# 35 mm T1.0 manual cine lens

**Who and why**
- Small film crews work in available light on Super 35 mirrorless cameras. They need a fast prime lens whose focus and iris can be pulled smoothly during a shot.

**Must fit**
- X-type bayonet: 44 mm throat, flange 17.7 mm from the sensor. It has three lugs of 58, 44 and 40 degrees, starting 120 degrees apart, and locks clockwise. Lug data are provisional. Nothing may reach more than 8 mm behind the flange.
- Sensor diagonal 28 mm.
- 80 mm clamp-on matte boxes; M77 x 0.75 filters.
- Follow-focus pinions, module 0.8, 20 degrees, on focus and iris. At least 5 mm of full tooth width, gears at least 30 mm apart between centres.

**Targets**
- 35 mm and T1.0, to match the rest of the set; closes to T11 or smaller.
- Focus from infinity to 0.4 m or nearer, over at least 150 degrees. Filters must not turn, and the opening must not change.
- Iris throw at least 55 degrees, with evenly spaced stops and no clicks.
- Both rings stay where they are set, with the lens in any position.
- Either ring survives a 5 N m twist against its stops.
- Flange to front rim at most 105 mm; at most 600 g with caps.
- Caps for both ends. The front one comes off between finger and thumb, at 5 N or less a side.
- Keeps out dust. Crews use rain covers.

**Business**
- 2,000 a year; factory cost at most 380 euros.
- We are a mid-sized optical instrument maker with machining, assembly and optical test. Regular suppliers cover casting, forging, moulding, sheet metal, presswork, wire forms, grinding, gears, plating, rubber, electronics and optics.

---

## What the numbers ask for

- **Stroke.** At 0.35 m from the sensor, a 35 mm lens must move out about 35² / (350 - 75) = 4.5 mm. I provide 4.6 mm, which beats the 0.4 m target.
- **Hard twist.** 5 N m at the focus stop, 35 mm from the axis, is 143 N. At the iris ring's groove, about 31.5 mm out, it is 160 N.
- **Weight to move.** Glass, cells, inner tube and iris come to under 4 N. The focus drive must hold that in any position.

## Moving the glass without turning it

1. **All the glass moves as one block, inside a fixed front.** Eleven elements in eight groups sit in two cells, with the iris between them. The front barrel stays still, so filters do not turn.

2. **The drive wraps round the glass.** The helicoid, the threaded sleeve that drives focus, is 17.9 mm long. Placed in line with the block it would stretch the lens from 94 to about 112 mm, past the 105 mm limit.

3. **Two threads and two keys.** One coarse thread could turn the glass forward, but it would carry the iris round by up to 170 degrees and upset the opening. Instead the focus ring turns an aluminium helicoid.
   - Outside, a right-hand thread of 0.75 mm pitch holds it in the main barrel without a retaining ring.
   - Inside, a left-hand thread of 9 mm lead pushes the inner tube, which two 3.96 mm keys in 4 mm keyways stop from turning.
   - The leads add: 9.75 x 170/360 = 4.6 mm.

4. **Six starts.** They bring the thread pitch down to 1.5 mm, so the 5.4 mm engaged at infinity holds more than three threads. The slope is 9 / (π x 60.2) = 0.048, so the thread holds itself if friction exceeds about 0.05.

5. **Three springs take out the play.** Each has 0.5 mm wire, 4.5 mm mean diameter and 14 coils: 70,000 x 0.5⁴ / (8 x 4.5³ x 14) = 0.43 N/mm. Squeezed by 9.6 mm at infinity and 5.0 mm at closest focus, the three give 12 to 6 N. That always exceeds the block's weight, so both threads stay on one flank.

6. **Infinity is set by slipping, not by timed threads.** A lock ring clamps the focus collar to the helicoid at any angle. No thread start has to match another piece, which serves the cost aim.

7. **A hard twist ends in the barrel.** A 3.92 mm steel pin joins focus ring and collar through a slot in the main barrel. Where ring and barrel meet, about 10.6 mm² remains round its socket: 143 / 10.6 = 13 MPa in shear.

## Even stops from a round opening

8. **Nine blades and curved slots.** Each blade swings on one pin, and a drive plate moves the other. With swing proportional to ring angle, T11 and T16 would lie about 1.7 degrees apart, or 1 mm on the 66 mm scale; their marks would nearly merge. Curved slots give 65/8 = 8.1 degrees, or 4.7 mm, to every stop.

9. **An axial groove separates iris from focus.** The driver pin slides along a groove in the iris ring as the block moves. The barrel's window has ends that are flat for 5 mm, more than the 4.6 mm stroke, so the iris stops hold at every focus setting.

10. **A wave washer in place of clicks.** It presses the ring with 10 N. At a friction of 0.1 on two faces, the hold is 10 x 0.1 x 0.032 x 2 = 0.064 N m.

## Keeping the glass true and the weight down

11. **Close bores centre the glass.** Glass has 0.04 mm of play on diameter. Each cell has a pilot 0.05 mm under its bore, because its thread is too loose to centre it.

12. **Magnesium alloy for barrels, rings and cells.** In aluminium they would weigh 430 g, and with a brass helicoid the lens would come to 745 g with caps, 145 g over the limit. Magnesium saves 148 g. An aluminium helicoid saves another 33 g, and still runs against magnesium rather than against its own kind. Brass is kept for the keys, bayonet and blade pins.

13. **A shimmed brass bayonet.** The three unequal lugs enter one way only. A 0.3 mm shim trues the flange height. Screw heads lie 0.2 mm below the seating face.

14. **Caps.** Two sprung sliders grip the filter thread. The rear cap turns 39 degrees until its 2-degree ramps wedge on the lugs.

## Making 2,000 a year

- **Barrels, cells, spacers and small rings:** turned from AZ31B magnesium tube, milled where needed, anodised black. Holes are tapped before anodising, so that the coating also parts the magnesium from brass and steel. Castings would need a tool for each shape and still have every bore and thread cut. Threads that run up to a shoulder need reliefs.
- **Geared rings:** turned and hobbed. Nothing beside a gear may stand above its tooth roots where the hob runs out.
- **Magnesium chips:** they can burn. Tools are kept sharp and run with mineral oil, not water-based coolant; chips go into closed steel bins, and class D extinguishers stand by the machines.
- **Helicoid:** turned from 6061 aluminium tube, anodised black.
- **Bayonet and keys:** machined brass; the bayonet is chromed.
- **Blades, 18,000 a year:** stamped from 0.08 mm spring steel, with rounded corners.
- **Blade pins:** cold-headed brass, riveted on.
- **Stop and driver pins:** turned 42CrMo4, toughened and blackened.
- **Shim:** laser-cut stainless steel.
- **Springs and circlip:** formed wire.
- **Caps and sliders:** moulded ABS with draft. The rear cap's tracks are milled afterwards, which keeps its floor closed and its mould simple.
- **Bought:** glass, screws, dowel and wave washer.

## Order of assembly

1. Load glass and spacers into both cells; tighten the retainers.
2. Rivet the blade pins. Build the iris in its base and try it on the bench.
3. Screw the iris and cells into the inner tube; run on the helicoid.
4. Screw this block into the main barrel. Add collar, loose lock ring and keys; clamp the keys with the block sliding freely.
5. Fit index sleeve, wave washer, driver pin, iris ring, focus springs and rear barrel.
6. Fit shim, bayonet and baffle.
7. Fit focus ring and stop pin. Set infinity on a collimator and tighten the lock ring.
8. Fit front barrel, trim ring and caps.

## Check against the brief

- **Mount:** 6.3 mm behind the flange, where 8 mm is allowed; met. Lug, stop and lock sizes must be checked against the mount drawing before release.
- **Front:** 80 mm, with 7 mm of M77 x 0.75 thread; met.
- **Gears:** 5.5 and 5.7 mm of full tooth width, 37.7 mm apart between centres, against 5 and 30 mm; met.
- **35 mm, T1.0 and the 28 mm image:** to be tested. Wide open, the frame edge is softer than the middle: estimated spot radius 41 against 10 micrometres.
- **Focus:** 170 degrees (at least 150) and 4.6 mm, enough for 0.35 m (at most 0.4 m); met. Filters stay still and the opening is unaffected.
- **Iris:** 65 degrees to T16, beyond the 55 degrees and T11 asked, evenly marked, no clicks; met by layout, with stop accuracy to be tested.
- **Holding:** to be tested with the chosen grease.
- **5 N m twist:** to be tested. Shear is low in both pins, 13 MPa at the focus stop and 31 MPa at the iris, but both loads also tilt the pins on their thin threaded necks. Bending and tightening stress in these necks, 2.01 and 1.44 mm thick, must be worked out before release, and the pins thickened if it is too high. If the glass were jammed in mid travel, the twist would load the collar's clamp and both focus threads instead.
- **Length:** 94 mm of the 105 mm allowed, met.
- **Mass:** met by estimate, to be confirmed by weighing. Glass 190 g, magnesium parts 282 g, helicoid 15 g, caps 25 g, bayonet, screws and the rest 52 g: 564 g with caps. The magnesium threads, gear teeth and stops must still be tested for wear and strength, and the seats of brass and steel parts for corrosion.
- **Caps:** each slider's spring pushes back with 0.64 N/mm x 5.6 mm = 3.6 N when pinched, which leaves 1.4 N of the 5 N for friction; met. The rear cap holds by friction, so its grip will vary with the moulding; it must be tried on the first mouldings, and the milled tracks corrected if it slips.
- **Dust:** to be tested. Close overlaps and grease should keep it out, except perhaps at the ungreased 0.3 mm gap round the front cell; if dust passes there, the trim ring needs a felt seal. There are no water seals.
- **Cost:** not costed. Untimed threads, shared turning and few moulds serve it, but magnesium works against it, through the metal itself, corrosion protection and fire precautions; the lens must be priced against the 380 euros before release.

design.py (build123d, millimetres) builds the pieces and their assembly, and ends with product, the parts list, where each made piece names the folder of its shop programs. Its other words: bodies: what moves as one, the first standing still; joins: how the copies of a body hold; joints: a tree, each at 0 in the pose drawn; after: joints that move first; holds_by: the pair that keeps a setting, or hand, or load; lifted: off the floor for this move; flexible: thin and springy; stops: copies that meet at the end of a range; loops: pins that close a linkage; couples: gears, screws, belts and cables; followers: pushed along until they touch; springs: their two ends; order: each copy with the way it comes from, and how far; show: about six seconds of the product at work; comes_out: pulls right out; along: threaded on before the wire is fixed; pushed: stays until it is moved on; bends: pressed aside as the other moves; in_place: wound, tied or threaded where it sits; yearly: how many are made in a year; spec: the ratings, loads, sizes and flows of such a product; turn: leaves its place by turning. Part 1 of 2:

FILE: design.py
from math import acos, asin, copysign, cos, degrees, pi, radians, sin, sqrt, tan

from build123d import *


# Heights above the floor
Z_FLANGE, Z_REAR, Z_IRIS_SEAM, Z_SLEEVE, Z_FOCUS_RING, Z_FRONT, Z_RIM = 11, 11.9, 22.7, 46.1, 59.8, 85.7, 105
Z_BAFFLE, Z_REAR_CELL, Z_TUBE, Z_MAIN, Z_BASE, Z_PLATE, Z_FRONT_CELL = 4.7, 6.4, 13.4, 18, 33.9, 37.45, 41.4
Z_WASHER_SEAT, Z_SLEEVE_SCREW, Z_HELICOID, Z_COLLAR, Z_TRIM, Z_DOWEL, END_PLAY = 47.2, 63.1, 67, 78, 85.5, 88.7, 0.2

# Outside
FRONT_D, FOCUS_D, WAIST_D, REAR_D, IRIS_CONE = 80, 76, 69.5, 66.3, (66, 69.3)
FRONT_BEVEL, SLEEVE_CONE_L, REAR_BEVEL, FOCUS_L, EDGE = (74.6, 1.9), 8.3, (55.2, 4.5), 25.3, 0.2
MODULE, FOCUS_TEETH, IRIS_TEETH, PRESSURE_ANGLE = 0.8, 98, 90, 20  # standard follow-focus gears
FOCUS_GEAR, IRIS_GEAR, GEAR_BEVEL = (11, 17.9), (10.3, 17.4), 0.7
INDEX, FAR_INDEX = 270, 90
FOCUS_TICKS = (0, 5.5, 11, 16.5, 23, 27, 32.5, 36, 40.5, 46.5, 55.5, 62.5, 67.5, 72.5, 79, 86, 93, 103, 110, 117, 125.5, 135.5, 147.5, 162.5)
FOCUS_TICK, FAR_TICK, SLEEVE_TICK, IRIS_TICK, REAR_TICK, FRONT_TICK = 3, 1.2, 3.7, 1.7, 2, 3.1
TICK_D, TICK_DEPTH = 1, 0.22

# Fits and fixings
RUN, SLIP, DRAFT = 0.06, 0.05, 1
FOCUS_SEAT, IRIS_SEAT, SLEEVE_SEAT, NECK_SEAT, PLATE_SEAT, BASE_SEAT, COLLAR_SEAT, CELL_SEAT = 71.8, 61.8, 67.5, 40, 53.5, 56, 61.2, 33.4
MAIN_L, MAIN_BORE, MAIN_FRONT_BORE, MAIN_FLANGE, FRONT_FLANGE = 72, 58.6, 68.3, 5, 1.5
SCREW, SCREW_HOLE, SINK_D, FLANGE_SINK_D = 2, 2.2, 4.5, 4.9
SUNK = (FLANGE_SINK_D - SINK_D) / 2  # heads and keys lie this far under the faces that set the flange distance
MOUNT_R, MOUNT_SCREWS, REAR_R, REAR_SCREWS = 24.7, (4, 94, 184, 274), 24.5, (49, 139, 229, 319)
SLEEVE_SPIGOT, SLEEVE_R, SLEEVE_SCREWS, BASE_SCREWS = 71.5, 35.5, (30, 150, 270), (20, 140, 260)
DOWEL_D, DOWEL_L, DOWEL_R, DOWEL_AT, DOWEL_SLOT_L = 2, 5, 34.8, 135, 2.6  # keys the front barrel, and so the far index, to the main barrel
NOTCH_W, NOTCH_DEPTH = 1.5, 0.8

# Threads and their reliefs; M77 x 0.75 is the standard filter thread
FILTER_D, TRIM_THREAD, NUT_THREAD, LOCK_THREAD, FRONT_CELL_THREAD, FRONT_RETAINER_D = 77, 69, 65, 61, 57, 52
BAFFLE_THREAD, REAR_THREAD, REAR_RETAINER_D = 36, 35, 31
FINE_PITCH, CELL_PITCH, SCREW_PITCH, INNER_RELIEF, OUTER_RELIEF = 0.75, 0.5, 0.4, 0.2, 1.1
THREAD_ROOM, FILTER_ROOM = 0.08, 0.03  # for anodising and grease: outside threads are cut and topped so much under size, the filter thread over

# Focus drive, greased. The ring is pinned to a collar, which the lock ring clamps to the helicoid once infinity is found
THROW, PAST_INFINITY, LEAD, STARTS = 170, 3, 9, 6
HELIX_D, HELIX_DEPTH, HELIX_CLEAR, HELIX_TIP, HELIX_ANGLE, NUT_L, WORM_L = 60.2, 0.35, 0.1, 0.53, 30, 5.5, 10
CREEP, STROKE = THROW / 360 * FINE_PITCH, THROW / 360 * (LEAD + FINE_PITCH)
STOP_AT, STOP_D, STOP_THREAD, STOP_PITCH, STOP_SLOT_W, STOP_CORNER, STOP_INSET = 100, 4, 2.5, 0.35, 5.4, 2.4, 0.7
DRIVER_D, PIN_PLAY, PIN_THREAD, PIN_RELIEF = 3, 0.08, 3.2, 0.85
COLLAR_D, COLLAR_L, LOCK_RING_D, LOCK_RING_L, HELICOID_BORE = 68, 4.4, 65.5, 2.5, 58.2
NUT_D, WORM_ROOM, TUBE_D, TUBE_L, TUBE_SHOULDER = 63.4, 61.4, 58.2, 59, 18.3
STOP_L, DRIVER_L, SOCKET, SOCKET_DEPTH, PILOT, PILOT_DEPTH = 3.9, 5.3, 1.3, 1.5, 1.35, 2.2
KEYS, KEY_W, KEY_T, KEYWAY_R, KEYWAY_L = (0, 180), 4, 2.5, 18.6, 10
KEY_BAR, KEY_SCREW_R, KEY_SCREW_PITCH = (6, 15), 24.4, 9
KEY_SCREW_L, PAN_D, PAN_H, PAN_SEAT_D = 4, 4, 1.6, 4.4  # under its pan heads a key floats into line with its keyway before it is clamped

# Three springs push the glass forward with 6 to 12 N in all, so that both focus threads always bear on one flank
PRELOADS, PRELOAD_R, PRELOAD_HOLE, PRELOAD_SEAT = (32, 152, 272), 25, 5.2, 0.7
PRELOAD_D, PRELOAD_WIRE, PRELOAD_FREE, PRELOAD_TURNS = 5, 0.5, 24, 14
PRELOAD_L = Z_TUBE + TUBE_SHOULDER + PRELOAD_SEAT - Z_MAIN

# Iris
BLADES, IRIS_THROW, IRIS_SET, STOPS = 9, 65, 62, 8  # IRIS_SET: degrees closed from T1.0
OPEN_R, PIVOT_R, DRIVE_R, DRIVE_AT, IRIS_AT = 14, 24.4, 24.6, 32, 57.5
BLADE_T, BLADE_STEP, BLADE_LIFT, BLADE_R, BLADE_REACH, BLADE_ROUND = 0.08, 0.09, 0.12, 22.3, 26.2, 1
PIVOT_HOLE, PIVOT_D, PIVOT_L = 2, 1.97, 2.5  # a ground pin in a reamed hole keeps its blade level
CAM_W, CAM_DEPTH, BLADE_PIN_D, BLADE_PIN_L = 1.5, 3.3, 1.35, 3.3
CAM_OVER = 1.2  # degrees that the slots run on past each stop, so that a twist ends at the driver pin and not at the blades' rivets
RIVET_D, RIVET_HEAD, SIGHT_D = 0.8, (1.2, 0.1), 1.5
IRIS_BORE, LEAD_IN, CHAMBER_D = 28.3, (2.1, 1.5), 52.8  # a cone on each side leads the blades' backs into their chamber
BASE_T, BASE_L, PLATE_T, CLIP_WIRE, CLIP_GROOVE_D, CLIP_ARC = 2.5, 9.1, 3.8, 0.8, 54.3, 300
WINDOW_W, WINDOW_CORNER, WINDOW_INSET, TUBE_SLOT_W, TUBE_SLOT_OVER, GROOVE_R, GROOVE_L = 9, 2, 1, 3.4, 2, 32, 9
DRIVER_HOLE, GATE_W, GATE_DEPTH = 4.2, 3, 5.7
WASHER_D, WASHER_BORE, WASHER_T, WAVES, WASHER_BITE = 67, 62.5, 0.3, 4, 0.1  # presses the iris ring with 10 N
PUPIL_GAIN = 0.055  # a small, nine-sided opening passes more light for its width than the full one
Z_STOP, Z_DRIVER = Z_COLLAR + COLLAR_L / 2, Z_PLATE + PLATE_T / 2

# From T4 to T16 the blade pins squeeze a light coil in the plate. It holds them on the slots' outer flanks, so a stop repeats from either side
BIAS_WIRE, BIAS_PITCH, BIAS_ARC, BIAS_UNWOUND, BIAS_HOOK, BIAS_Z, BIAS_GROOVE_D, BIAS_GROOVE_W = 0.3, 0.32, 630, 150, (4, 60), 1.55, 35.8, 0.9

# Glass types as (index, Abbe number). Groups from the front: diameter, front and rear seat, radii, thicknesses, types
CROWN, FLINT, DENSE_FLINT, HEAVY_FLINT = (1.487, 70.4), (1.728, 28.3), (1.847, 23.8), (1.923, 20.9)
LANTHANUM, DENSE_LANTHANUM = (1.883, 40.8), (2.001, 29.1)
GROUPS = {1: (50, (48, 44), (1400, 50.6), (3.2,), (CROWN,)),
          2: (45, (43.4, 42.6), (103, -153), (5.8,), (DENSE_LANTHANUM,)),
          3: (37, (35.2, 30.6), (30.2, 158, 39.7), (6.8, 2.4), (LANTHANUM, DENSE_FLINT)),
          4: (32, (29.6, 27.4), (-117, 24.9), (2,), (FLINT,)),
          5: (32, (28.2, 28.6), (900, -58.8), (3.9,), (LANTHANUM,)),
          6: (30, (28.4, 24.8), (29, -140, 27), (6.5, 1.9), (LANTHANUM, HEAVY_FLINT)),
          7: (30, (25.4, 28), (123, -28.1), (6.8,), (LANTHANUM,)),
          8: (30, (25.4, 28.2), (-29.1, 34.3, -140), (1.9, 5.8), (CROWN, LANTHANUM))}
SPACER_L = {1: 1.2, 2: 7.4, 3: 1.1, 4: 1.1, 6: 1.15, 7: 1.05}  # behind each group
GLASS_PLAY, GLASS_BEVEL, CELL_LIP, REAR_CELL_L, FRONT_CELL_L, MOUTH_D = 0.04, 0.2, 0.8, 26, 45, 56.4
FRONT_RETAINER_L, REAR_RETAINER_L, RETAINER_NOSE = 2.5, 3, 0.8
TRIM_L, TRIM_BORE, TRIM_STEPS, TRIM_STEP, BAFFLE_L = 9.5, 57, 4, (2.2, 0.5), 7.6

# X mount: 44 mm throat, flange 17.7 mm from the sensor; it locks clockwise. Lugs, stop and lock are estimates
FLANGE_D, FLANGE_T, SHIM_T, SHIM_BORE, LUG_D, SPIGOT_D, SPIGOT_L = 54, 2, 0.3, 44, 43.4, 40.4, 5.5
LUG_AT, LUG_ARCS, LUG_T, NOSE_L = 8, (58, 44, 40), 1.3, 1  # the lugs start evenly; being unequal, they enter a camera one way only
LUG_STOP_AT, LUG_STOP_D, LUG_STOP_L, LUG_STOP_HEAD = 57.5, 1.6, 2, 3
LOCK_AT, LOCK_SLOT, LOCK_DEPTH, DOT_AT, DOT_Z, DOT_D, DOT_DEPTH = 165, (3.2, 2.1), 1.2, 130, 7.5, 2, 0.6

# Caps
CAP_AT, CAP_H, CAP_EDGE, CAP_FLAT_R, CAP_WALL, PAD_Y, PAD_H, PAD = -23, 7.8, 5.6, 27, 1.7, 22.9, 4, 0.15
CAP_BORE_R, CAP_SPIGOT_R, CAP_SPIGOT_L, FLOOR_T, POCKET_X, PINCH = 36.7, 37.9, 2.5, 1.5, 21, 1.2
SLIDER_Y, WING_Y, WING_INSET, CAP_PLAY, GRIPS, GRIP_Y, GRIP_W, GRIP_DEPTH = 18, 20.8, 0.3, 0.2, (1.2, 2.3, 3.4), 16.5, 0.7, 0.3
CLAW_Y, CLAW_TEETH, ARM_T, BARB, BARB_L = 14, (-1, -1.75), 1.25, 0.65, 3
SPRING_D, SPRING_WIRE, SPRING_L, SPRING_FREE, SPRING_TURNS = 3.2, 0.4, 15.6, 20, 16
REAR_CAP_D, REAR_CAP_TAPER, REAR_CAP_ROUND, FLUTES, FLUTE_W, FLUTE_TOP, FLUTE_DEPTH = 53, 2, 1.2, 30, 2.1, 9.9, 0.4
REAR_CAP_WALL, POST_D, LEDGE_Y, LEDGE_T, TRACK_W = 1.8, 46.2, 8, 2.4, 2.65
RAMP, RAMP_TOUCH, TWIST = 2, 8, 39  # the cap is turned clockwise by TWIST until its ramps wedge on the lugs


def polar(r, angle):
    return r * cos(radians(angle)), r * sin(radians(angle))


def radial(angle, r, z):
    """A place on a barrel whose z points outward."""
    return Pos(*polar(r, angle), z) * Rot(Z=angle) * Rot(Y=90)


def outline(corners):
    """A half section as (radius, z), from corners (diameter, z) or (diameter, z, chamfer)."""
    spots, points = [Vector(c[0] / 2, c[1]) for c in corners], []
    for k, (corner, spot) in enumerate(zip(corners, spots)):
        beside = (spots[k - 1], spots[(k + 1) % len(spots)])
        points += [spot + (b - spot).normalized() * corner[2] for b in beside] if corner[2:] else [spot]
    return [(p.X, p.Y) for p in points]


def turned(corners):
    with BuildPart() as body:
        with BuildSketch(Plane.XZ):
            Polygon(*outline(corners), align=None)
        revolve(axis=Axis.Z)
    return body.part


def thread(corners, male, d, pitch):
    """The thread on a half section's land of diameter d."""
    span = [corner[1] for corner in corners if corner[0] == d]
    return {"male": male, "d": d, "pitch": pitch, "from": [0, 0, min(span)], "to": [0, 0, max(span)]}


def steps(z, *lands):
    """The corners of a stepped face that starts at z; a land is (diameter, z at its end), with or without a chamfer there."""
    starts = [z] + [land[1] for land in lands]
    return [corner for start, land in zip(starts, lands) for corner in ((land[0], start), land)]


def gear_band(teeth, span, d_below, d_above):
    tip = MODULE * (teeth + 2)
    return [(d_below, span[0]), (tip, span[0] + GEAR_BEVEL), (tip, span[1] - GEAR_BEVEL), (d_above, span[1])]


def ring(d, bore, length):
    return [(bore, 0), (d, 0), (d, length), (bore, length)]


def sag(radius, r):
    return radius - copysign(sqrt(radius ** 2 - r ** 2), radius)


def glass_height(number):
    """A group's height from seat to seat."""
    _, (front_seat, rear_seat), (front, *_, rear), thicknesses, _ = GROUPS[number]
    return sum(thicknesses) + sag(rear, rear_seat / 2) - sag(front, front_seat / 2)


def spacer(number):
    """The half section of the spacer behind a group; against a hollow face's flat land its bore may be wider than the seat."""
    (d, (_, high), (*_, above), *_), (_, (low, _), (below, *_), *_) = GROUPS[number], GROUPS[number + 1]
    wide, length = max(low, high), SPACER_L[number]
    return [(wide if below < 0 else low, 0), (d - SLIP, 0), (d - SLIP, length), (wide if above > 0 else high, length)]


def stud(d, length, screw, pitch):
    """A shouldered pin for a hole of diameter d; its thread points down from z = 0."""
    return [(0, -PIN_THREAD), (screw, -PIN_THREAD, 0.2), (screw, -PIN_RELIEF),
            *steps(-PIN_RELIEF, (screw - 1.4 * pitch, 0), (d - PIN_PLAY, length, 0.15)), (0, length)]


# Each group's rear seat and front seat above the floor, stacked from the lips of the cells
SEAT = {5: Z_FRONT_CELL + CELL_LIP, 6: Z_REAR_CELL + REAR_CELL_L - CELL_LIP - glass_height(6)}
for number in (4, 3, 2, 1):
    SEAT[number] = SEAT[number + 1] + glass_height(number + 1) + SPACER_L[number]
for number in (7, 8):
    SEAT[number] = SEAT[number - 1] - SPACER_L[number - 1] - glass_height(number)
TOP = {number: SEAT[number] + glass_height(number) for number in GROUPS}
STEP = {number: round(TOP[number] - Z_FRONT_CELL - 0.2, 1) for number in (1, 2, 3, 4)}  # the front cell's bores end short of the spacers
BORE, CLEAR = ({number: group[k] for number, group in GROUPS.items()} for k in (0, 1))

REAR_L, IRIS_L = Z_IRIS_SEAM - Z_REAR, Z_SLEEVE - END_PLAY - Z_IRIS_SEAM
SLEEVE_L, FRONT_L = Z_FOCUS_RING - END_PLAY - Z_SLEEVE, Z_RIM - Z_FRONT
RECESS, REAR_FLOOR = Z_FLANGE + FLANGE_T + SHIM_T - Z_REAR, Z_MAIN - Z_REAR
NUT_BORE, WORM_D = HELIX_D - 2 * HELIX_DEPTH, HELIX_D + 2 * HELIX_DEPTH
LEDGE, SHOULDER, WASHER_SEAT = Z_PLATE - Z_BASE, Z_COLLAR - Z_HELICOID, Z_WASHER_SEAT - Z_SLEEVE
CLIP_Z, HELICOID_L = LEDGE + PLATE_T + SLIP, SHOULDER + COLLAR_L + LOCK_RING_L
FRONT_SEAT, CELL_SHOULDER = Z_MAIN + MAIN_L - Z_FRONT, Z_TUBE + TUBE_L - Z_FRONT_CELL
TRIM_SEAT, BAFFLE_SEAT = Z_MAIN + MAIN_L + FRONT_FLANGE - Z_TRIM, Z_BAFFLE + BAFFLE_L - Z_FLANGE

# Half sections: up the outside, then down the bore. Bores
MAIN = [(NECK_SEAT, 0, EDGE), (IRIS_SEAT - RUN, 0, 0.4), (IRIS_SEAT - RUN, 38.5),  # iris ring's seat
        *steps(41.3, (SLEEVE_SEAT - SLIP, 48), (FOCUS_SEAT - RUN, MAIN_L, EDGE)),  # takes sleeve, focus ring and front barrel
        *steps(MAIN_L, (TRIM_THREAD, 67.8), (TRIM_THREAD + INNER_RELIEF, 66.9), (MAIN_FRONT_BORE, 59.4),
               (NUT_THREAD, 55), (NUT_THREAD + INNER_RELIEF, 53.7), (NUT_D + 0.4, 47.5), (WORM_ROOM, 41.5)),  # takes the helicoid
        *steps(39.8, (MAIN_BORE, MAIN_FLANGE)), (NECK_SEAT, MAIN_FLANGE, 0.3)]
SLEEVE = [(SLEEVE_SEAT, 0), (WAIST_D, 0), *steps(SLEEVE_CONE_L, (FOCUS_D, SLEEVE_L, EDGE), (SLEEVE_SPIGOT, 19.9, EDGE)),
          (SLEEVE_SEAT, 19.9, 0.3), (SLEEVE_SEAT, 12), *steps(12, (72.5, 7), (SLEEVE_SEAT, 2.3), (WASHER_BORE, WASHER_SEAT)), (SLEEVE_SEAT, WASHER_SEAT)]
FOCUS_RING = [(FOCUS_SEAT, 0, 0.4), (FOCUS_D, 0, EDGE), *gear_band(FOCUS_TEETH, FOCUS_GEAR, FOCUS_D, FOCUS_D),
              (FOCUS_D, FOCUS_L, EDGE), (FOCUS_SEAT, FOCUS_L, EDGE)]
IRIS_RING = [(IRIS_SEAT, 0, EDGE), (IRIS_CONE[0], 0), *gear_band(IRIS_TEETH, IRIS_GEAR, IRIS_CONE[1], WAIST_D), (WAIST_D, IRIS_L, EDGE),
             (IRIS_SEAT, IRIS_L, 0.3), (IRIS_SEAT, 13), *steps(13, (65, 4.5)), (IRIS_SEAT, 4.5)]
REAR = [(REAR_BEVEL[0], 0), *steps(REAR_BEVEL[1], (REAR_D, REAR_L, EDGE)),
        (IRIS_SEAT, REAR_L, EDGE), (IRIS_SEAT, REAR_FLOOR), *steps(REAR_FLOOR, (43.4, RECESS), (FLANGE_D + SLIP, 0))]
FRONT = [(FRONT_BEVEL[0], 0), *steps(FRONT_BEVEL[1], (FRONT_D, FRONT_L, EDGE)), (FILTER_D, FRONT_L, EDGE), (FILTER_D, 12.3),
         *steps(12.3, (FILTER_D + INNER_RELIEF, 10.8), (76, FRONT_SEAT + FRONT_FLANGE), (TRIM_THREAD + 0.4, FRONT_SEAT), (FOCUS_SEAT, 0, EDGE))]
TRIM = [(TRIM_BORE, 0), (TRIM_THREAD, 0, 0.4), (TRIM_THREAD, 4.5), *steps(4.5, (TRIM_THREAD - OUTER_RELIEF, TRIM_SEAT), (75.6, 8)), (70, TRIM_L),  # clamps the front barrel
        (68, TRIM_L), *steps(TRIM_SEAT, *[(TRIM_BORE + TRIM_STEP[0] * k, TRIM_STEP[1] * (k + 1)) for k in range(TRIM_STEPS, 0, -1)]),
        (TRIM_BORE, 2 * TRIM_STEP[1])]  # the steps trap stray light
HELICOID = [(NUT_D, 0, 0.3), (NUT_D, 5.9), (NUT_THREAD, 5.9, 0.4),
            (NUT_THREAD, SHOULDER, 0.4), *steps(SHOULDER, (COLLAR_SEAT - SLIP, 14.4), (LOCK_THREAD - 0.8, 15.3), (LOCK_THREAD, HELICOID_L, 0.3)),
            *steps(HELICOID_L, (HELICOID_BORE, 9.9), (WORM_ROOM, NUT_L), (NUT_BORE, 0))]
COLLAR = [(COLLAR_SEAT, 0, EDGE), (COLLAR_D, 0, EDGE), (COLLAR_D, COLLAR_L, EDGE), (COLLAR_SEAT, COLLAR_L, EDGE)]
LOCK_RING = ring(LOCK_RING_D, LOCK_THREAD, LOCK_RING_L)
TUBE = [(NECK_SEAT - RUN, 0, 0.3), (NECK_SEAT - RUN, TUBE_SHOULDER), (TUBE_D, TUBE_SHOULDER, EDGE), (TUBE_D, TUBE_L - WORM_L),
        *steps(TUBE_L - WORM_L, (WORM_D, TUBE_L), (FRONT_CELL_THREAD, 55.5), (FRONT_CELL_THREAD + INNER_RELIEF, 54.6)),
        (BASE_SEAT, 54.6, EDGE), (BASE_SEAT, Z_BASE - Z_TUBE),  # one bore centres the front cell and the iris
        *steps(Z_BASE - Z_TUBE, (CELL_SEAT, 17), (37, 11), (CELL_SEAT, 7), (REAR_THREAD + INNER_RELIEF, 5.7), (REAR_THREAD, 0))]  # takes the rear cell
FRONT_CELL = [(34.4, 0, 0.3), (34.4, 9), (39.4, 10), (39.4, 16.5), (47.4, 17.5), (47.4, 23), (BASE_SEAT - SLIP, 24, 0.3), (BASE_SEAT - SLIP, 27.2),  # pilot
              (FRONT_CELL_THREAD, 27.2, 0.3), (FRONT_CELL_THREAD, CELL_SHOULDER - 1.3),
              *steps(CELL_SHOULDER - 1.3, (FRONT_CELL_THREAD - OUTER_RELIEF, CELL_SHOULDER), (57.9, 32.2), (53, 35.2), (MOUTH_D, FRONT_CELL_L), (MOUTH_D - 1.6, 40.4),
                     (FRONT_RETAINER_D, STEP[1] + 0.4), (FRONT_RETAINER_D + INNER_RELIEF, STEP[1] - 0.5)),
              (BORE[1], STEP[1] - 0.5, 0.7), *[corner for n in (2, 3, 4) for corner in ((BORE[n - 1], STEP[n]), (BORE[n], STEP[n], 0.4))],  # a lead-in at each bore
              (BORE[5], CELL_LIP), *steps(CELL_LIP, (CLEAR[5][1], 0))]

REAR_CELL = [(CELL_SEAT - SLIP, 0, EDGE), (CELL_SEAT - SLIP, 8), (REAR_THREAD, 8, 0.4), (REAR_THREAD, 14),
             *steps(14, (CELL_SEAT - SLIP, REAR_CELL_L, 0.3), (CLEAR[6][0], REAR_CELL_L - CELL_LIP), (BORE[6], 2.9, 0.5),
                    (REAR_RETAINER_D + INNER_RELIEF, 2), (REAR_RETAINER_D, 0))]

FRONT_RETAINER = [(CLEAR[1][0], 0), *steps(0, (FRONT_RETAINER_D, FRONT_RETAINER_L)), (BORE[1], FRONT_RETAINER_L), (CLEAR[1][0], 0.3)]
REAR_RETAINER = steps(0, (REAR_RETAINER_D, REAR_RETAINER_L - RETAINER_NOSE), (BORE[8] - 0.2, REAR_RETAINER_L), (CLEAR[8][1], 0))
BASE = [(IRIS_BORE, 0), (BASE_SEAT - SLIP, 0, 0.4), (BASE_SEAT - SLIP, BASE_L),  # a cup, in which the iris is built and tried on the bench
        *steps(BASE_L, (PLATE_SEAT, CLIP_Z + CLIP_WIRE + 0.1), (CLIP_GROOVE_D, CLIP_Z), (PLATE_SEAT, LEDGE), (CHAMBER_D, BASE_T)),
        (IRIS_BORE + 2 * LEAD_IN[0], BASE_T), (IRIS_BORE, BASE_T - LEAD_IN[1])]
PLATE = [(PLATE_SEAT - RUN, 0, 0.1), (PLATE_SEAT - RUN, PLATE_T, 0.1),
         *steps(PLATE_T, (IRIS_BORE + 1, BIAS_Z + BIAS_GROOVE_W), (BIAS_GROOVE_D, BIAS_Z), (IRIS_BORE, LEAD_IN[1] - 0.2)), (IRIS_BORE + 2 * LEAD_IN[0], 0)]
BAYONET = [(LUG_D, -SPIGOT_L, 0.3), (LUG_D, LUG_T - SPIGOT_L), *steps(LUG_T - SPIGOT_L, (SPIGOT_D, -NOSE_L), (LUG_D, 0), (FLANGE_D, FLANGE_T, 0.3)),
           *steps(FLANGE_T, (34.4, BAFFLE_SEAT), (BAFFLE_THREAD + INNER_RELIEF, 0), (BAFFLE_THREAD, -2.2), (36.4, -SPIGOT_L))]
BAFFLE = [(35.3, 0, EDGE), (35.3, 4.4), *steps(4.4, (BAFFLE_THREAD, BAFFLE_L), (CELL_SEAT + 0.4, 1.3), (30, 0))]
STOP_PIN, DRIVER_PIN = stud(STOP_D, STOP_L, STOP_THREAD, STOP_PITCH), stud(DRIVER_D, DRIVER_L, SCREW, SCREW_PITCH)
THREADS = {
    "Main barrel": [thread(MAIN, False, TRIM_THREAD, CELL_PITCH), thread(MAIN, False, NUT_THREAD, FINE_PITCH)],
    "Front barrel": [thread(FRONT, False, FILTER_D, FINE_PITCH)],
    "Trim ring": [thread(TRIM, True, TRIM_THREAD, CELL_PITCH)],
    "Helicoid": [thread(HELICOID, True, NUT_THREAD, FINE_PITCH), thread(HELICOID, True, LOCK_THREAD, CELL_PITCH)],
    "Lock ring": [thread(LOCK_RING, False, LOCK_THREAD, CELL_PITCH)],
    "Inner tube": [thread(TUBE, False, FRONT_CELL_THREAD, CELL_PITCH), thread(TUBE, False, REAR_THREAD, CELL_PITCH)],
    "Front cell": [thread(FRONT_CELL, True, FRONT_CELL_THREAD, CELL_PITCH), thread(FRONT_CELL, False, FRONT_RETAINER_D, CELL_PITCH)],
    "Rear cell": [thread(REAR_CELL, True, REAR_THREAD, CELL_PITCH), thread(REAR_CELL, False, REAR_RETAINER_D, CELL_PITCH)],
    "Front retainer": [thread(FRONT_RETAINER, True, FRONT_RETAINER_D, CELL_PITCH)],
    "Rear retainer": [thread(REAR_RETAINER, True, REAR_RETAINER_D, CELL_PITCH)],
    "Bayonet": [thread(BAYONET, False, BAFFLE_THREAD, CELL_PITCH)],
    "Baffle": [thread(BAFFLE, True, BAFFLE_THREAD, CELL_PITCH)],
    "Stop pin": [thread(STOP_PIN, True, STOP_THREAD, STOP_PITCH)],
    "Driver pin": [thread(DRIVER_PIN, True, SCREW, SCREW_PITCH)]}

# Ticks: angles, then (diameter, z) at the edge and at the inner end
IRIS_TICK_D = IRIS_CONE[0] + (IRIS_CONE[1] - IRIS_CONE[0]) * IRIS_TICK / IRIS_GEAR[0]
FOCUS_SCALE = ([INDEX - a for a in FOCUS_TICKS], (FOCUS_D, 0), (FOCUS_D, FOCUS_TICK))
FAR_SCALE = ([FAR_INDEX - a for a in FOCUS_TICKS], (FOCUS_D, FOCUS_L), (FOCUS_D, FOCUS_L - FAR_TICK))
IRIS_SCALE = ([INDEX + IRIS_SET - k * IRIS_THROW / STOPS for k in range(STOPS + 1)], (IRIS_CONE[0], 0), (IRIS_TICK_D, IRIS_TICK))
SLEEVE_INDEX = ([INDEX], (FOCUS_D, SLEEVE_L), (FOCUS_D, SLEEVE_L - SLEEVE_TICK))
REAR_INDEX = ([INDEX], (REAR_D, REAR_L), (REAR_D, REAR_L - REAR_TICK))
FRONT_INDEX = ([FAR_INDEX], (FRONT_D, FRONT_BEVEL[1]), (FRONT_D, FRONT_BEVEL[1] + FRONT_TICK))


def ticks(angles, edge, end):
    """The room of a row of engraved ticks."""
    a, b = (Vector(d / 2 + TICK_D / 2 - TICK_DEPTH, 0, z) for d, z in (edge, end))
    with BuildPart() as tick:
        with BuildSketch(Plane(b, a - b, (0, 1, 0))):
            with Locations(((a - b).length, 0)):
                SlotCenterToCenter(2 * (a - b).length, TICK_D)
            split(bisect_by=Plane.XZ)
        revolve(axis=Axis(b, a - b))
    return [Rot(Z=angle) * tick.part for angle in angles]


def tooth_gaps(teeth, span):
    """The gaps of an involute spur gear; a tooth lies on +x."""
    pitch_r = MODULE * teeth / 2
    involute = lambda r: tan(a := acos(pitch_r * cos(radians(PRESSURE_ANGLE)) / r)) - a
    flank = [polar(r, degrees(pi / 2 / teeth + involute(r) - involute(pitch_r))) for r in (pitch_r - 1.25 * MODULE, pitch_r, pitch_r + 1.2 * MODULE)]
    other = [(x, -y) for x, y in flank]
    with BuildSketch() as gap:
        with BuildLine():
            ThreePointArc(*flank)
            ThreePointArc(*other)
            Line(flank[0], other[0])
            Line(flank[2], other[2])
        make_face()
    with BuildPart() as gaps:
        with BuildSketch(Plane.XY.offset(span[0])):
            with PolarLocations(0, teeth, 180 / teeth):
                add(gap.sketch)
        extrude(amount=span[1] - span[0])
    return gaps.part


def arc_slot(r, z, width, corner, start, end):
    """The room of a slot through a barrel's wall at radius r; start and end are the angles of its corners' centres."""
    with BuildPart() as slot:
        with BuildSketch(Plane.XZ.rotated((0, 0, start))):
            with Locations((r, z)):
                Rectangle(6, width)
        revolve(axis=Axis.Z, revolution_arc=end - start)
        with BuildSketch(*[Plane(radial(a, r, z)) for a in (start, end)]):
            SlotOverall(width, 2 * corner)
        extrude(amount=2.5, both=True)
    return slot.part


def helix_grooves(male, z0, z1):
    """The grooves of the left-hand, six-start trapezoidal focusing thread, each one turn long."""
    way = -1 if male else 1
    floor = HELIX_D / 2 + way * (HELIX_DEPTH + HELIX_CLEAR)
    mouth, half = floor - way, HELIX_TIP / 2 + tan(radians(HELIX_ANGLE / 2))
    with BuildPart() as turn:
        with BuildSketch(Plane.XZ):
            Polygon((floor, -HELIX_TIP / 2), (floor, HELIX_TIP / 2), (mouth, half), (mouth, -half), align=None)
        sweep(path=Edge.make_helix(LEAD, LEAD, HELIX_D / 2, lefthand=True), is_frenet=True)
    step = LEAD / STARTS
    return [Pos(Z=z0 + k * step) * turn.part for k in range(-STARTS - 1, int((z1 - z0) / step) + 2)]


# The main barrel stops both rings: the stop pin in its slot, the driver pin in its window
STOP_SLOT = (Z_STOP + CREEP / 2 - Z_MAIN, STOP_SLOT_W, STOP_CORNER, STOP_AT - PAST_INFINITY + STOP_INSET, STOP_AT + THROW - STOP_INSET)
WINDOW = (Z_DRIVER + STROKE / 2 - Z_MAIN, WINDOW_W, WINDOW_CORNER, IRIS_AT + WINDOW_INSET, IRIS_AT + IRIS_THROW - WINDOW_INSET)
TUBE_SLOT = (Z_DRIVER - Z_TUBE, TUBE_SLOT_W, TUBE_SLOT_W / 2, IRIS_AT - TUBE_SLOT_OVER, IRIS_AT + IRIS_THROW + TUBE_SLOT_OVER)
KEY_HOLES = [(KEY_SCREW_R, side * KEY_SCREW_PITCH / 2) for side in (1, -1)]
KEY_POCKET = (KEY_SCREW_R + KEY_BAR[0] / 2 + 0.2, KEY_BAR[1] + 0.4)


def make_main_barrel():
    with BuildPart() as barrel:
        add(turned(MAIN))
        add(arc_slot((MAIN_FRONT_BORE + FOCUS_SEAT) / 4, *STOP_SLOT), mode=Mode.SUBTRACT)
        add(arc_slot((MAIN_BORE + IRIS_SEAT) / 4, *WINDOW), mode=Mode.SUBTRACT)
        with BuildSketch():
            RectangleRounded(2 * KEY_POCKET[0], KEY_POCKET[1], 2)
        extrude(amount=KEY_T + SUNK, mode=Mode.SUBTRACT)
        with BuildSketch(Plane(radial(DOWEL_AT, MAIN_FRONT_BORE / 2, MAIN_L))):
            SlotOverall(2 * DOWEL_SLOT_L, DOWEL_D + SLIP)
        extrude(amount=2, mode=Mode.SUBTRACT)
        with Locations(*[polar(PRELOAD_R, a) for a in PRELOADS]):
            Cylinder(PRELOAD_HOLE / 2, 12, mode=Mode.SUBTRACT)
        with Locations(*[polar(REAR_R, a) for a in REAR_SCREWS], *[(side * x, y) for x, y in KEY_HOLES for side in (1, -1)]):
            Cylinder(SCREW / 2, 12, mode=Mode.SUBTRACT)
        with Locations(*[radial(a, (WORM_ROOM + SLEEVE_SEAT) / 4, Z_SLEEVE_SCREW - Z_MAIN) for a in SLEEVE_SCREWS]):
            Cylinder(SCREW / 2, 6, mode=Mode.SUBTRACT)
    return barrel.part


def sunk_hole(depth=6):
    """The room of an M2 countersunk screw whose head ends at z = 0."""
    return turned([(0, -depth), (SCREW_HOLE, -depth), (SCREW_HOLE, (SCREW_HOLE - SINK_D) / 2), (SINK_D + 0.6, 0.3), (0, 0.3)])


def make_index_sleeve():
    with BuildPart() as sleeve:
        add(turned(SLEEVE))
        add(ticks(*SLEEVE_INDEX), mode=Mode.SUBTRACT)
        with Locations(*[radial(a, SLEEVE_R, Z_SLEEVE_SCREW - Z_SLEEVE) for a in SLEEVE_SCREWS]):
            add(sunk_hole(), mode=Mode.SUBTRACT)
    return sleeve.part


def make_focus_ring():
    with BuildPart() as body:
        add(turned(FOCUS_RING))
        add(tooth_gaps(FOCUS_TEETH, FOCUS_GEAR), mode=Mode.SUBTRACT)
        add(ticks(*FOCUS_SCALE) + ticks(*FAR_SCALE), mode=Mode.SUBTRACT)
        with Locations(radial(STOP_AT, FOCUS_D / 2, Z_STOP - Z_FOCUS_RING)):
            Cylinder(STOP_D / 2, 6, mode=Mode.SUBTRACT)
    return body.part


def make_iris_ring():
    with BuildPart() as body:
        add(turned(IRIS_RING))
        add(tooth_gaps(IRIS_TEETH, IRIS_GEAR), mode=Mode.SUBTRACT)
        add(ticks(*IRIS_SCALE), mode=Mode.SUBTRACT)
        with BuildSketch(Plane.XY.offset(IRIS_L)):  # groove for the driver pin
            with PolarLocations(GROOVE_R - 1.5, 1, IRIS_AT + IRIS_SET):
                SlotCenterToCenter(3, DRIVER_D)
        extrude(amount=-GROOVE_L, mode=Mode.SUBTRACT)
    return body.part


def make_rear_barrel():
    with BuildPart() as barrel:
        add(turned(REAR))
        add(ticks(*REAR_INDEX), mode=Mode.SUBTRACT)
        with Locations(*[(*polar(MOUNT_R, a), RECESS) for a in MOUNT_SCREWS]):
            Cylinder(SCREW / 2, 12, mode=Mode.SUBTRACT)
        with Locations(*[Pos(*polar(REAR_R, a), RECESS) * Rot(X=180) for a in REAR_SCREWS]):
            CounterSinkHole(SCREW_HOLE / 2, FLANGE_SINK_D / 2, 6, 90)
        with Locations(radial(DOT_AT, REAR_D / 2, DOT_Z)):  # the dot that is lined up with the camera's
            Cone(0, DOT_D / 2, DOT_DEPTH, align=(Align.CENTER, Align.CENTER, Align.MAX), mode=Mode.SUBTRACT)
    return barrel.part


def make_front_barrel():
    with BuildPart() as barrel:
        add(turned(FRONT))
        add(ticks(*FRONT_INDEX), mode=Mode.SUBTRACT)
        with Locations(radial(DOWEL_AT, FRONT_D / 2, Z_DOWEL - Z_FRONT)):
            Hole(DOWEL_D / 2, DOWEL_L)
    return barrel.part


def notched(corners, z):
    """A threaded ring with two spanner notches in its face at z."""
    with BuildPart() as body:
        add(turned(corners))
        with Locations((0, 0, z)):
            Box(FRONT_D, NOTCH_W, 2 * NOTCH_DEPTH, mode=Mode.SUBTRACT)
    return body.part


def make_trim_ring():
    return notched(TRIM, TRIM_L)


def make_front_cell():
    return notched(FRONT_CELL, FRONT_CELL_L)


def make_rear_cell():
    return notched(REAR_CELL, 0)


def make_front_retainer():
    return notched(FRONT_RETAINER, FRONT_RETAINER_L)


def make_rear_retainer():
    return notched(REAR_RETAINER, 0)


def make_baffle():
    return notched(BAFFLE, 0)


def make_lock_ring():
    return notched(LOCK_RING, LOCK_RING_L)


def make_spacer(number):
    return turned(spacer(number))

def make_focus_collar():
    with BuildPart() as collar:
        add(turned(COLLAR))
        with Locations(radial(STOP_AT, COLLAR_D / 2, Z_STOP - Z_COLLAR)):
            Hole(STOP_THREAD / 2, 5)
    return collar.part


WORM_PHASE = Z_HELICOID - Z_TUBE + LEAD / STARTS / 2 - 3 * LEAD / STARTS


def make_helicoid():
    reach = Box(FRONT_D, FRONT_D, 2 * NUT_L + 2)
    with BuildPart() as nut:
        add(notched(HELICOID, HELICOID_L))
        for groove in helix_grooves(False, 0, NUT_L):
            add(groove & reach, mode=Mode.SUBTRACT)
    return nut.part


def make_inner_tube():
    with BuildPart() as tube:
        add(turned(TUBE))
        for groove in helix_grooves(True, WORM_PHASE, TUBE_L):
            add(groove, mode=Mode.SUBTRACT)
        add(arc_slot((BASE_SEAT + TUBE_D) / 4, *TUBE_SLOT), mode=Mode.SUBTRACT)
        with BuildSketch(*[Plane(radial(a, KEYWAY_R, 0)) for a in KEYS]):
            SlotOverall(2 * KEYWAY_L, KEY_W)
        extrude(amount=3, mode=Mode.SUBTRACT)
        with Locations(*[Pos(*polar(PIVOT_R, IRIS_AT + a), TUBE_SHOULDER) * Rot(X=180) for a in BASE_SCREWS]):
            CounterSinkHole(SCREW_HOLE / 2, SINK_D / 2, 3, 90)
        with Locations(*[(*polar(PRELOAD_R, a), TUBE_SHOULDER) for a in PRELOADS]):
            Cylinder(PRELOAD_HOLE / 2, 2 * PRELOAD_SEAT, mode=Mode.SUBTRACT)
    return tube.part


def key_outline():
    with BuildSketch() as key:
        with Locations((KEY_SCREW_R, 0)):
            RectangleRounded(*KEY_BAR, 2)
        with Locations((KEYWAY_R + 0.2, 0)):
            Rectangle(4, KEY_W - 0.04, align=(Align.MIN, Align.CENTER))
        fillet([v for v in key.vertices() if abs(v.Y) < KEY_W and v.X > KEYWAY_R + 1], 1.3)
    return key.sketch


def make_guide_key():
    with BuildPart() as key:
        extrude(key_outline(), KEY_T)
        with Locations(*[Pos(x, y) * Rot(X=180) for x, y in KEY_HOLES]):
            CounterBoreHole(SCREW_HOLE / 2, PAN_SEAT_D / 2, PAN_H, KEY_T)
    return key.part


def socketed(corners, length):
    with BuildPart() as pin:
        add(turned(corners))
        with Locations((0, 0, length)):
            Hole(PILOT / 2, PILOT_DEPTH)
        with BuildSketch(Plane.XY.offset(length)):
            RegularPolygon(SOCKET / 2, 6, major_radius=False)
        extrude(amount=-SOCKET_DEPTH, mode=Mode.SUBTRACT)
    return pin.part


def make_stop_pin():
    return socketed(STOP_PIN, STOP_L)


def make_driver_pin():
    return socketed(DRIVER_PIN, DRIVER_L)


def blade_swing(closed):
    """A blade's angle with the drive plate so many degrees from open: each stop halves the light."""
    light = 2 ** (-closed / IRIS_THROW * STOPS)
    opening = OPEN_R * sqrt(light) * (1 - PUPIL_GAIN * (1 - light))
    return 2 * degrees(asin((OPEN_R - opening) / 2 / PIVOT_R))


PIVOT = Vector(PIVOT_R, 0)
BLADE_ARM = Vector(polar(DRIVE_R, DRIVE_AT)) - PIVOT
CAM_SHIFT = degrees((CAM_W - BLADE_PIN_D) / 2 / BLADE_ARM.length)  # a stop is true with the pins on the outer flanks
CAM = [(PIVOT + BLADE_ARM.rotate(Axis.Z, blade_swing(a) + CAM_SHIFT)).rotate(Axis.Z, -a) for a in (k * (IRIS_THROW + CAM_OVER) / STOPS for k in range(STOPS + 1))]
CAM_REST = CAM[0].rotate(Axis.Z, CAM_OVER)  # past T1.0 a slot runs round the axis, so its blade rests clear of the chamber's wall
BIAS_R = (PIVOT + BLADE_ARM.rotate(Axis.Z, blade_swing(IRIS_SET))).length - (BLADE_PIN_D + BIAS_WIRE) / 2


def blade_outline():
    """A blade about its pivot, as it lies at full opening."""
    with BuildSketch() as blade:
        with BuildLine(Pos(-PIVOT_R, 0)):
            root = Polyline(polar(OPEN_R, 20), polar(19.7, 7.5), polar(22.9, -3.7), polar(BLADE_REACH - 0.1, -3.7),
                            polar(BLADE_REACH, 16), polar(BLADE_REACH + 0.1, 35.5), polar(BLADE_R, 38))
            back = RadiusArc(root @ 1, polar(BLADE_R, 85), -BLADE_R)
            tip = Line(back @ 1, polar(OPEN_R, 118))
            RadiusArc(tip @ 1, root @ 0, OPEN_R)
        make_face()
        fillet(blade.vertices(), BLADE_ROUND)
    return blade.sketch


def make_iris_blade():
    with BuildPart() as blade:
        extrude(blade_outline(), BLADE_T)
        with Locations((0, 0), BLADE_ARM):
            Cylinder(RIVET_D / 2, 1, mode=Mode.SUBTRACT)
    return blade.part


def rivet(d, length):
    """A pin that stands on a blade's face, riveted over below it."""
    head, low = RIVET_HEAD[0], -BLADE_T - RIVET_HEAD[1]
    return turned([(0, low), *steps(low, (head, -BLADE_T), (RIVET_D, 0), (d, length, EDGE)), (0, length)])


def make_blade_pin():
    return rivet(BLADE_PIN_D, BLADE_PIN_L)


def make_pivot_pin():
    return rivet(PIVOT_D, PIVOT_L)


GATE = ((CHAMBER_D + BASE_SEAT) / 4, -TUBE_SLOT_OVER, IRIS_THROW + TUBE_SLOT_OVER)


def make_iris_base():
    with BuildPart() as base:
        add(turned(BASE))
        with PolarLocations(PIVOT_R, BLADES):
            Cylinder(PIVOT_HOLE / 2, 6, mode=Mode.SUBTRACT)
        with Locations(*[polar(PIVOT_R, a) for a in BASE_SCREWS]):
            Cylinder(SCREW / 2, 6, mode=Mode.SUBTRACT)
        with BuildSketch(Plane.XY.offset(BASE_L)):  # a gate for the driver pin, which also bares the circlip's ends
            SlotArc(Edge.make_circle(GATE[0], start_angle=GATE[1], end_angle=GATE[2]), GATE_W)
        extrude(amount=-GATE_DEPTH, mode=Mode.SUBTRACT)
    return base.part


def make_drive_plate():
    with BuildPart() as plate:
        add(turned(PLATE))
        with BuildSketch():
            with PolarLocations(0, BLADES):
                SlotArc(Wire([Edge.make_line(CAM_REST, CAM[0]), Edge.make_spline(CAM)]), CAM_W)
        extrude(amount=CAM_DEPTH, mode=Mode.SUBTRACT)
        with PolarLocations(DRIVE_R, BLADES, DRIVE_AT):  # through these each pin is seen and nudged into its slot
            Cylinder(SIGHT_D / 2, 2 * PLATE_T, mode=Mode.SUBTRACT)
        with Locations(radial(0, PLATE_SEAT / 2, Z_DRIVER - Z_PLATE)):
            Cylinder(SCREW / 2, 2 * DRIVER_HOLE, mode=Mode.SUBTRACT)
    return plate.part


def make_iris_spring():  # its ends curl inward, to slide past the pins
    (r, angle), height = BIAS_HOOK, BIAS_PITCH * BIAS_ARC / 360
    x, y = polar(r, angle)
    with BuildPart() as spring:
        with BuildLine():
            coil = Helix(BIAS_PITCH, height, BIAS_R)
            first = TangentArc(coil @ 0, (BIAS_R - r + x, -y, 0), tangent=-(coil % 0))
            TangentArc(coil @ 1, Vector(BIAS_R - r + x, y, height).rotate(Axis.Z, BIAS_ARC), tangent=coil % 1)
        with BuildSketch(Plane(first @ 1, z_dir=first % 1)):
            Circle(BIAS_WIRE / 2)
        sweep()
    return spring.part


def make_circlip():
    with BuildPart() as clip:
        with BuildSketch(Plane.XZ):
            with Locations(((CLIP_GROOVE_D - CLIP_WIRE) / 2, 0)):
                Circle(CLIP_WIRE / 2)
        revolve(axis=Axis.Z, revolution_arc=CLIP_ARC)
    return clip.part


LUG_RUN_OUT = (LUG_D - SPIGOT_D) / 2
LUG_MARGIN, LUG_STOP_Z = degrees(2 * LUG_RUN_OUT / LUG_D), (LUG_T - SPIGOT_L - NOSE_L) / 2
LUG_GAPS = [(LUG_AT + 120 * k + arc + LUG_MARGIN, LUG_AT + 120 * (k + 1) - LUG_MARGIN) for k, arc in enumerate(LUG_ARCS)]


def make_bayonet():
    with BuildPart() as mount:
        add(turned(BAYONET))
        with Locations(radial(LUG_STOP_AT, SPIGOT_D / 2, LUG_STOP_Z)):  # for the screw that ends the turn
            Hole(LUG_STOP_D / 2, 2.5)
        with BuildSketch(Plane.XY.offset(-SPIGOT_L)):
            for start, end in LUG_GAPS:
                SlotArc(Edge.make_circle(LUG_D / 2, start_angle=start, end_angle=end), 2 * LUG_RUN_OUT)
        extrude(amount=LUG_T, mode=Mode.SUBTRACT)
        with BuildSketch():  # recess for the camera's locking pin
            with PolarLocations(REAR_R, 1, LOCK_AT):
                SlotOverall(*LOCK_SLOT)
        extrude(amount=LOCK_DEPTH, mode=Mode.SUBTRACT)
        with Locations(*[Pos(*polar(MOUNT_R, a)) * Rot(X=180) for a in MOUNT_SCREWS]):  # the countersinks nick the rim; one nick shows beside the index
            CounterSinkHole(SCREW_HOLE / 2, FLANGE_SINK_D / 2, FLANGE_T, 90)
    return mount.part


SHIM_D = FLANGE_D - 0.4


def make_shim():
    with BuildPart() as shim:
        with BuildSketch():
            Circle(SHIM_D / 2)
            Circle(SHIM_BORE / 2, mode=Mode.SUBTRACT)
            with Locations(*[polar(MOUNT_R, a) for a in MOUNT_SCREWS]):
                Circle(SCREW_HOLE / 2, mode=Mode.SUBTRACT)
        extrude(amount=SHIM_T)
    return shim.part


def drafted(x, half, z0, z1, taper=DRAFT):
    """A block from x outward, 2 x half wide at z = 0, that narrows upward by the taper."""
    lean = z0 * tan(radians(taper))
    with BuildPart() as block:
        with BuildSketch(Plane.XY.offset(z0)):
            with Locations((x + lean, 0)):
                Rectangle(30, 2 * (half - lean), align=(Align.MIN, Align.CENTER))
        extrude(amount=z1 - z0, taper=taper)
    return block.part


def dome(r, z0, edge, top):
    """A drafted disc with a domed rim, r in radius at z = 0."""
    slope = tan(radians(DRAFT))
    with BuildPart() as body:
        with BuildSketch(Plane.XZ):
            with BuildLine():
                Polyline((CAP_FLAT_R, top), (0, top), (0, z0), (r - z0 * slope, z0), (r - edge * slope, edge))
                TangentArc((CAP_FLAT_R, top), (r - edge * slope, edge), tangent=(1, 0))
            make_face()
        revolve(axis=Axis.Z)
    return body.part


def cap_room():
    return dome(CAP_BORE_R, -CAP_SPIGOT_L, 5, CAP_H - CAP_WALL)


def front_cap_outside():
    with BuildPart() as body:
        add(dome(FRONT_D / 2, 0, CAP_EDGE, CAP_H))
        with PolarLocations(0, 2):
            add(dome(FRONT_D / 2 + PAD, 0, CAP_EDGE, CAP_H) & drafted(POCKET_X, PAD_Y, 0, PAD_H))
            add(drafted(POCKET_X, SLIDER_Y + CAP_PLAY, FLOOR_T, CAP_H + 1, -DRAFT), mode=Mode.SUBTRACT)
    return body.part


def make_front_cap():
    back = POCKET_X - CAP_WALL
    with BuildPart() as tray:  # floor and back wall of a slider's pocket
        add(drafted(back, SLIDER_Y + CAP_PLAY, 0, CAP_H, -DRAFT))
        Cylinder(CAP_BORE_R - PINCH - CAP_PLAY, 2 * CAP_H, mode=Mode.INTERSECT)
    with BuildPart() as room:
        add(cap_room())
        with PolarLocations(0, 2):
            add(drafted(back, WING_Y + CAP_PLAY + CAP_WALL, 0, CAP_H, -DRAFT), mode=Mode.SUBTRACT)
            add(drafted(back - 1, WING_Y + CAP_PLAY, -CAP_SPIGOT_L, PAD_H + 0.1) - tray.part)
    with BuildPart() as cap:
        add(front_cap_outside())
        Cylinder(CAP_SPIGOT_R, CAP_SPIGOT_L, align=(Align.CENTER, Align.CENTER, Align.MAX))
        add(room.part, mode=Mode.SUBTRACT)
    return cap.part


SLIDER_X = POCKET_X + PINCH - 0.05


def ridges(r, tip, heights, half, width):
    """Ridges along a slider's arc, from radius r to their tip."""
    with BuildPart() as body:
        with BuildSketch(Plane.XZ):
            with Locations(*[(0, z) for z in heights]):
                Polygon((r, -width / 2), (tip, -width / 6), (tip, width / 6), (r, width / 2), align=None)
        revolve(axis=Axis.Z)
        Box(FRONT_D, 2 * half, 20, align=(Align.MIN, Align.CENTER, Align.CENTER), mode=Mode.INTERSECT)
    return body.part


def slider_outside():
    hook, arm = POCKET_X - CAP_WALL - 0.1, WING_Y - ARM_T
    with BuildPart() as wing:  # guide wing with a sprung, barbed arm
        with BuildSketch(Plane.XY.offset(CAP_PLAY)):
            Polygon((hook - BARB_L, arm), (31, arm), (32, SLIDER_Y - 1), (40, SLIDER_Y - 1), (40, WING_Y), (hook, WING_Y),
                    (hook, WING_Y + BARB), (hook - 1, WING_Y + BARB), (hook - BARB_L, WING_Y - 0.1), align=None)
        extrude(amount=PAD_H - 0.1 - CAP_PLAY, taper=DRAFT)
        mirror(about=Plane.XZ)
        add(dome(FRONT_D / 2 - WING_INSET, 0, CAP_EDGE, CAP_H), mode=Mode.INTERSECT)
    with BuildPart() as body:
        add(drafted(SLIDER_X, SLIDER_Y, CAP_PLAY, CAP_H + 1))
        add(wing.part)
        add(dome(FRONT_D / 2, 0, CAP_EDGE + 0.1, CAP_H + 0.1), mode=Mode.INTERSECT)
        add(ridges(FRONT_D / 2, FRONT_D / 2 - GRIP_DEPTH, GRIPS, GRIP_Y, GRIP_W), mode=Mode.SUBTRACT)
    return body.part


def make_cap_slider():
    tunnel = SPRING_D / 2 + CAP_PLAY
    with BuildPart() as room:
        add(drafted(SLIDER_X + 1.5, SLIDER_Y - 1.5, 0, CAP_H))
        add(drafted(SLIDER_X, tunnel + 1.1, 0, CAP_H, -DRAFT), mode=Mode.SUBTRACT)
        add(drafted(POCKET_X, tunnel, 0, FLOOR_T + SPRING_D + CAP_PLAY))
        add(drafted(POCKET_X, SLIDER_Y + 0.5, 0, FLOOR_T + 0.1))
        add(cap_room(), mode=Mode.INTERSECT)
    with BuildPart() as slider:
        add(slider_outside())
        add(room.part, mode=Mode.SUBTRACT)
        with BuildSketch(Plane.XY.offset(CAP_PLAY)):
            Circle(CAP_SPIGOT_R)
            Circle(CAP_BORE_R + 0.05, mode=Mode.SUBTRACT)
            Rectangle(FRONT_D, 2 * CLAW_Y, align=(Align.MIN, Align.CENTER), mode=Mode.INTERSECT)
        extrude(amount=-CAP_SPIGOT_L - CAP_PLAY)
        add(ridges(CAP_SPIGOT_R - 0.05, FILTER_D / 2, CLAW_TEETH, CLAW_Y, 0.7))
    return slider.part


def make_focus_spring():
    return turned(ring(PRELOAD_D, PRELOAD_D - 2 * PRELOAD_WIRE, PRELOAD_L))


def make_slider_spring():
    return turned(ring(SPRING_D, SPRING_D - 2 * SPRING_WIRE, SPRING_L))


LEDGE_AT = LUG_AT + RAMP_TOUCH
LEDGE_Z, LEDGE_D, REAR_CAP_BORE = Z_FLANGE - SPIGOT_L + LUG_T, SPIGOT_D + 2 * CAP_PLAY, REAR_CAP_D - 2 * REAR_CAP_WALL
TRACK_D, RAMP_Y = LUG_D + 2 * CAP_PLAY, -LEDGE_D / 2 * sin(radians(RAMP_TOUCH))


def rear_cap_outside():
    r, slope = REAR_CAP_D / 2, tan(radians(REAR_CAP_TAPER))
    foot, top, half = r - Z_FLANGE * slope, FLUTE_TOP - FLUTE_W / 2, FLUTE_W / 2
    with BuildPart() as flute:
        with BuildSketch(Plane((foot - FLUTE_DEPTH, 0, 0), (0, 1, 0), (1, 0, -slope))):
            with BuildLine():
                Polyline((-half, top), (-half - 0.15, -1), (half + 0.15, -1), (half, top))
                ThreePointArc((half, top), (0, FLUTE_TOP), (-half, top))
            make_face()
        extrude(amount=1)
    with BuildPart() as body:
        Cone(foot, r, Z_FLANGE, align=(Align.CENTER, Align.CENTER, Align.MIN))
        fillet(body.edges().sort_by(Axis.Z)[0], REAR_CAP_ROUND)
        with PolarLocations(0, FLUTES, INDEX):
            add(flute.part, mode=Mode.SUBTRACT)
    return body.part


def rear_cap_blank():
    """The cap as it is moulded: a closed cup with three curved posts."""
    with BuildPart() as post:
        add(turned([(LEDGE_D - 0.2, REAR_CAP_WALL), (POST_D + 0.2, REAR_CAP_WALL), (POST_D, LEDGE_Z + LEDGE_T), (LEDGE_D, LEDGE_Z + LEDGE_T)]))
        add(drafted(0, LEDGE_Y, 0, Z_FLANGE), mode=Mode.INTERSECT)
    with BuildPart() as cap:
        add(rear_cap_outside())
        add(turned([(0, REAR_CAP_WALL), (REAR_CAP_BORE - 0.6, REAR_CAP_WALL), (REAR_CAP_BORE, Z_FLANGE), (0, Z_FLANGE)]), mode=Mode.SUBTRACT)
        with PolarLocations(0, len(LUG_ARCS), LEDGE_AT):
            add(post.part)
    return cap.part
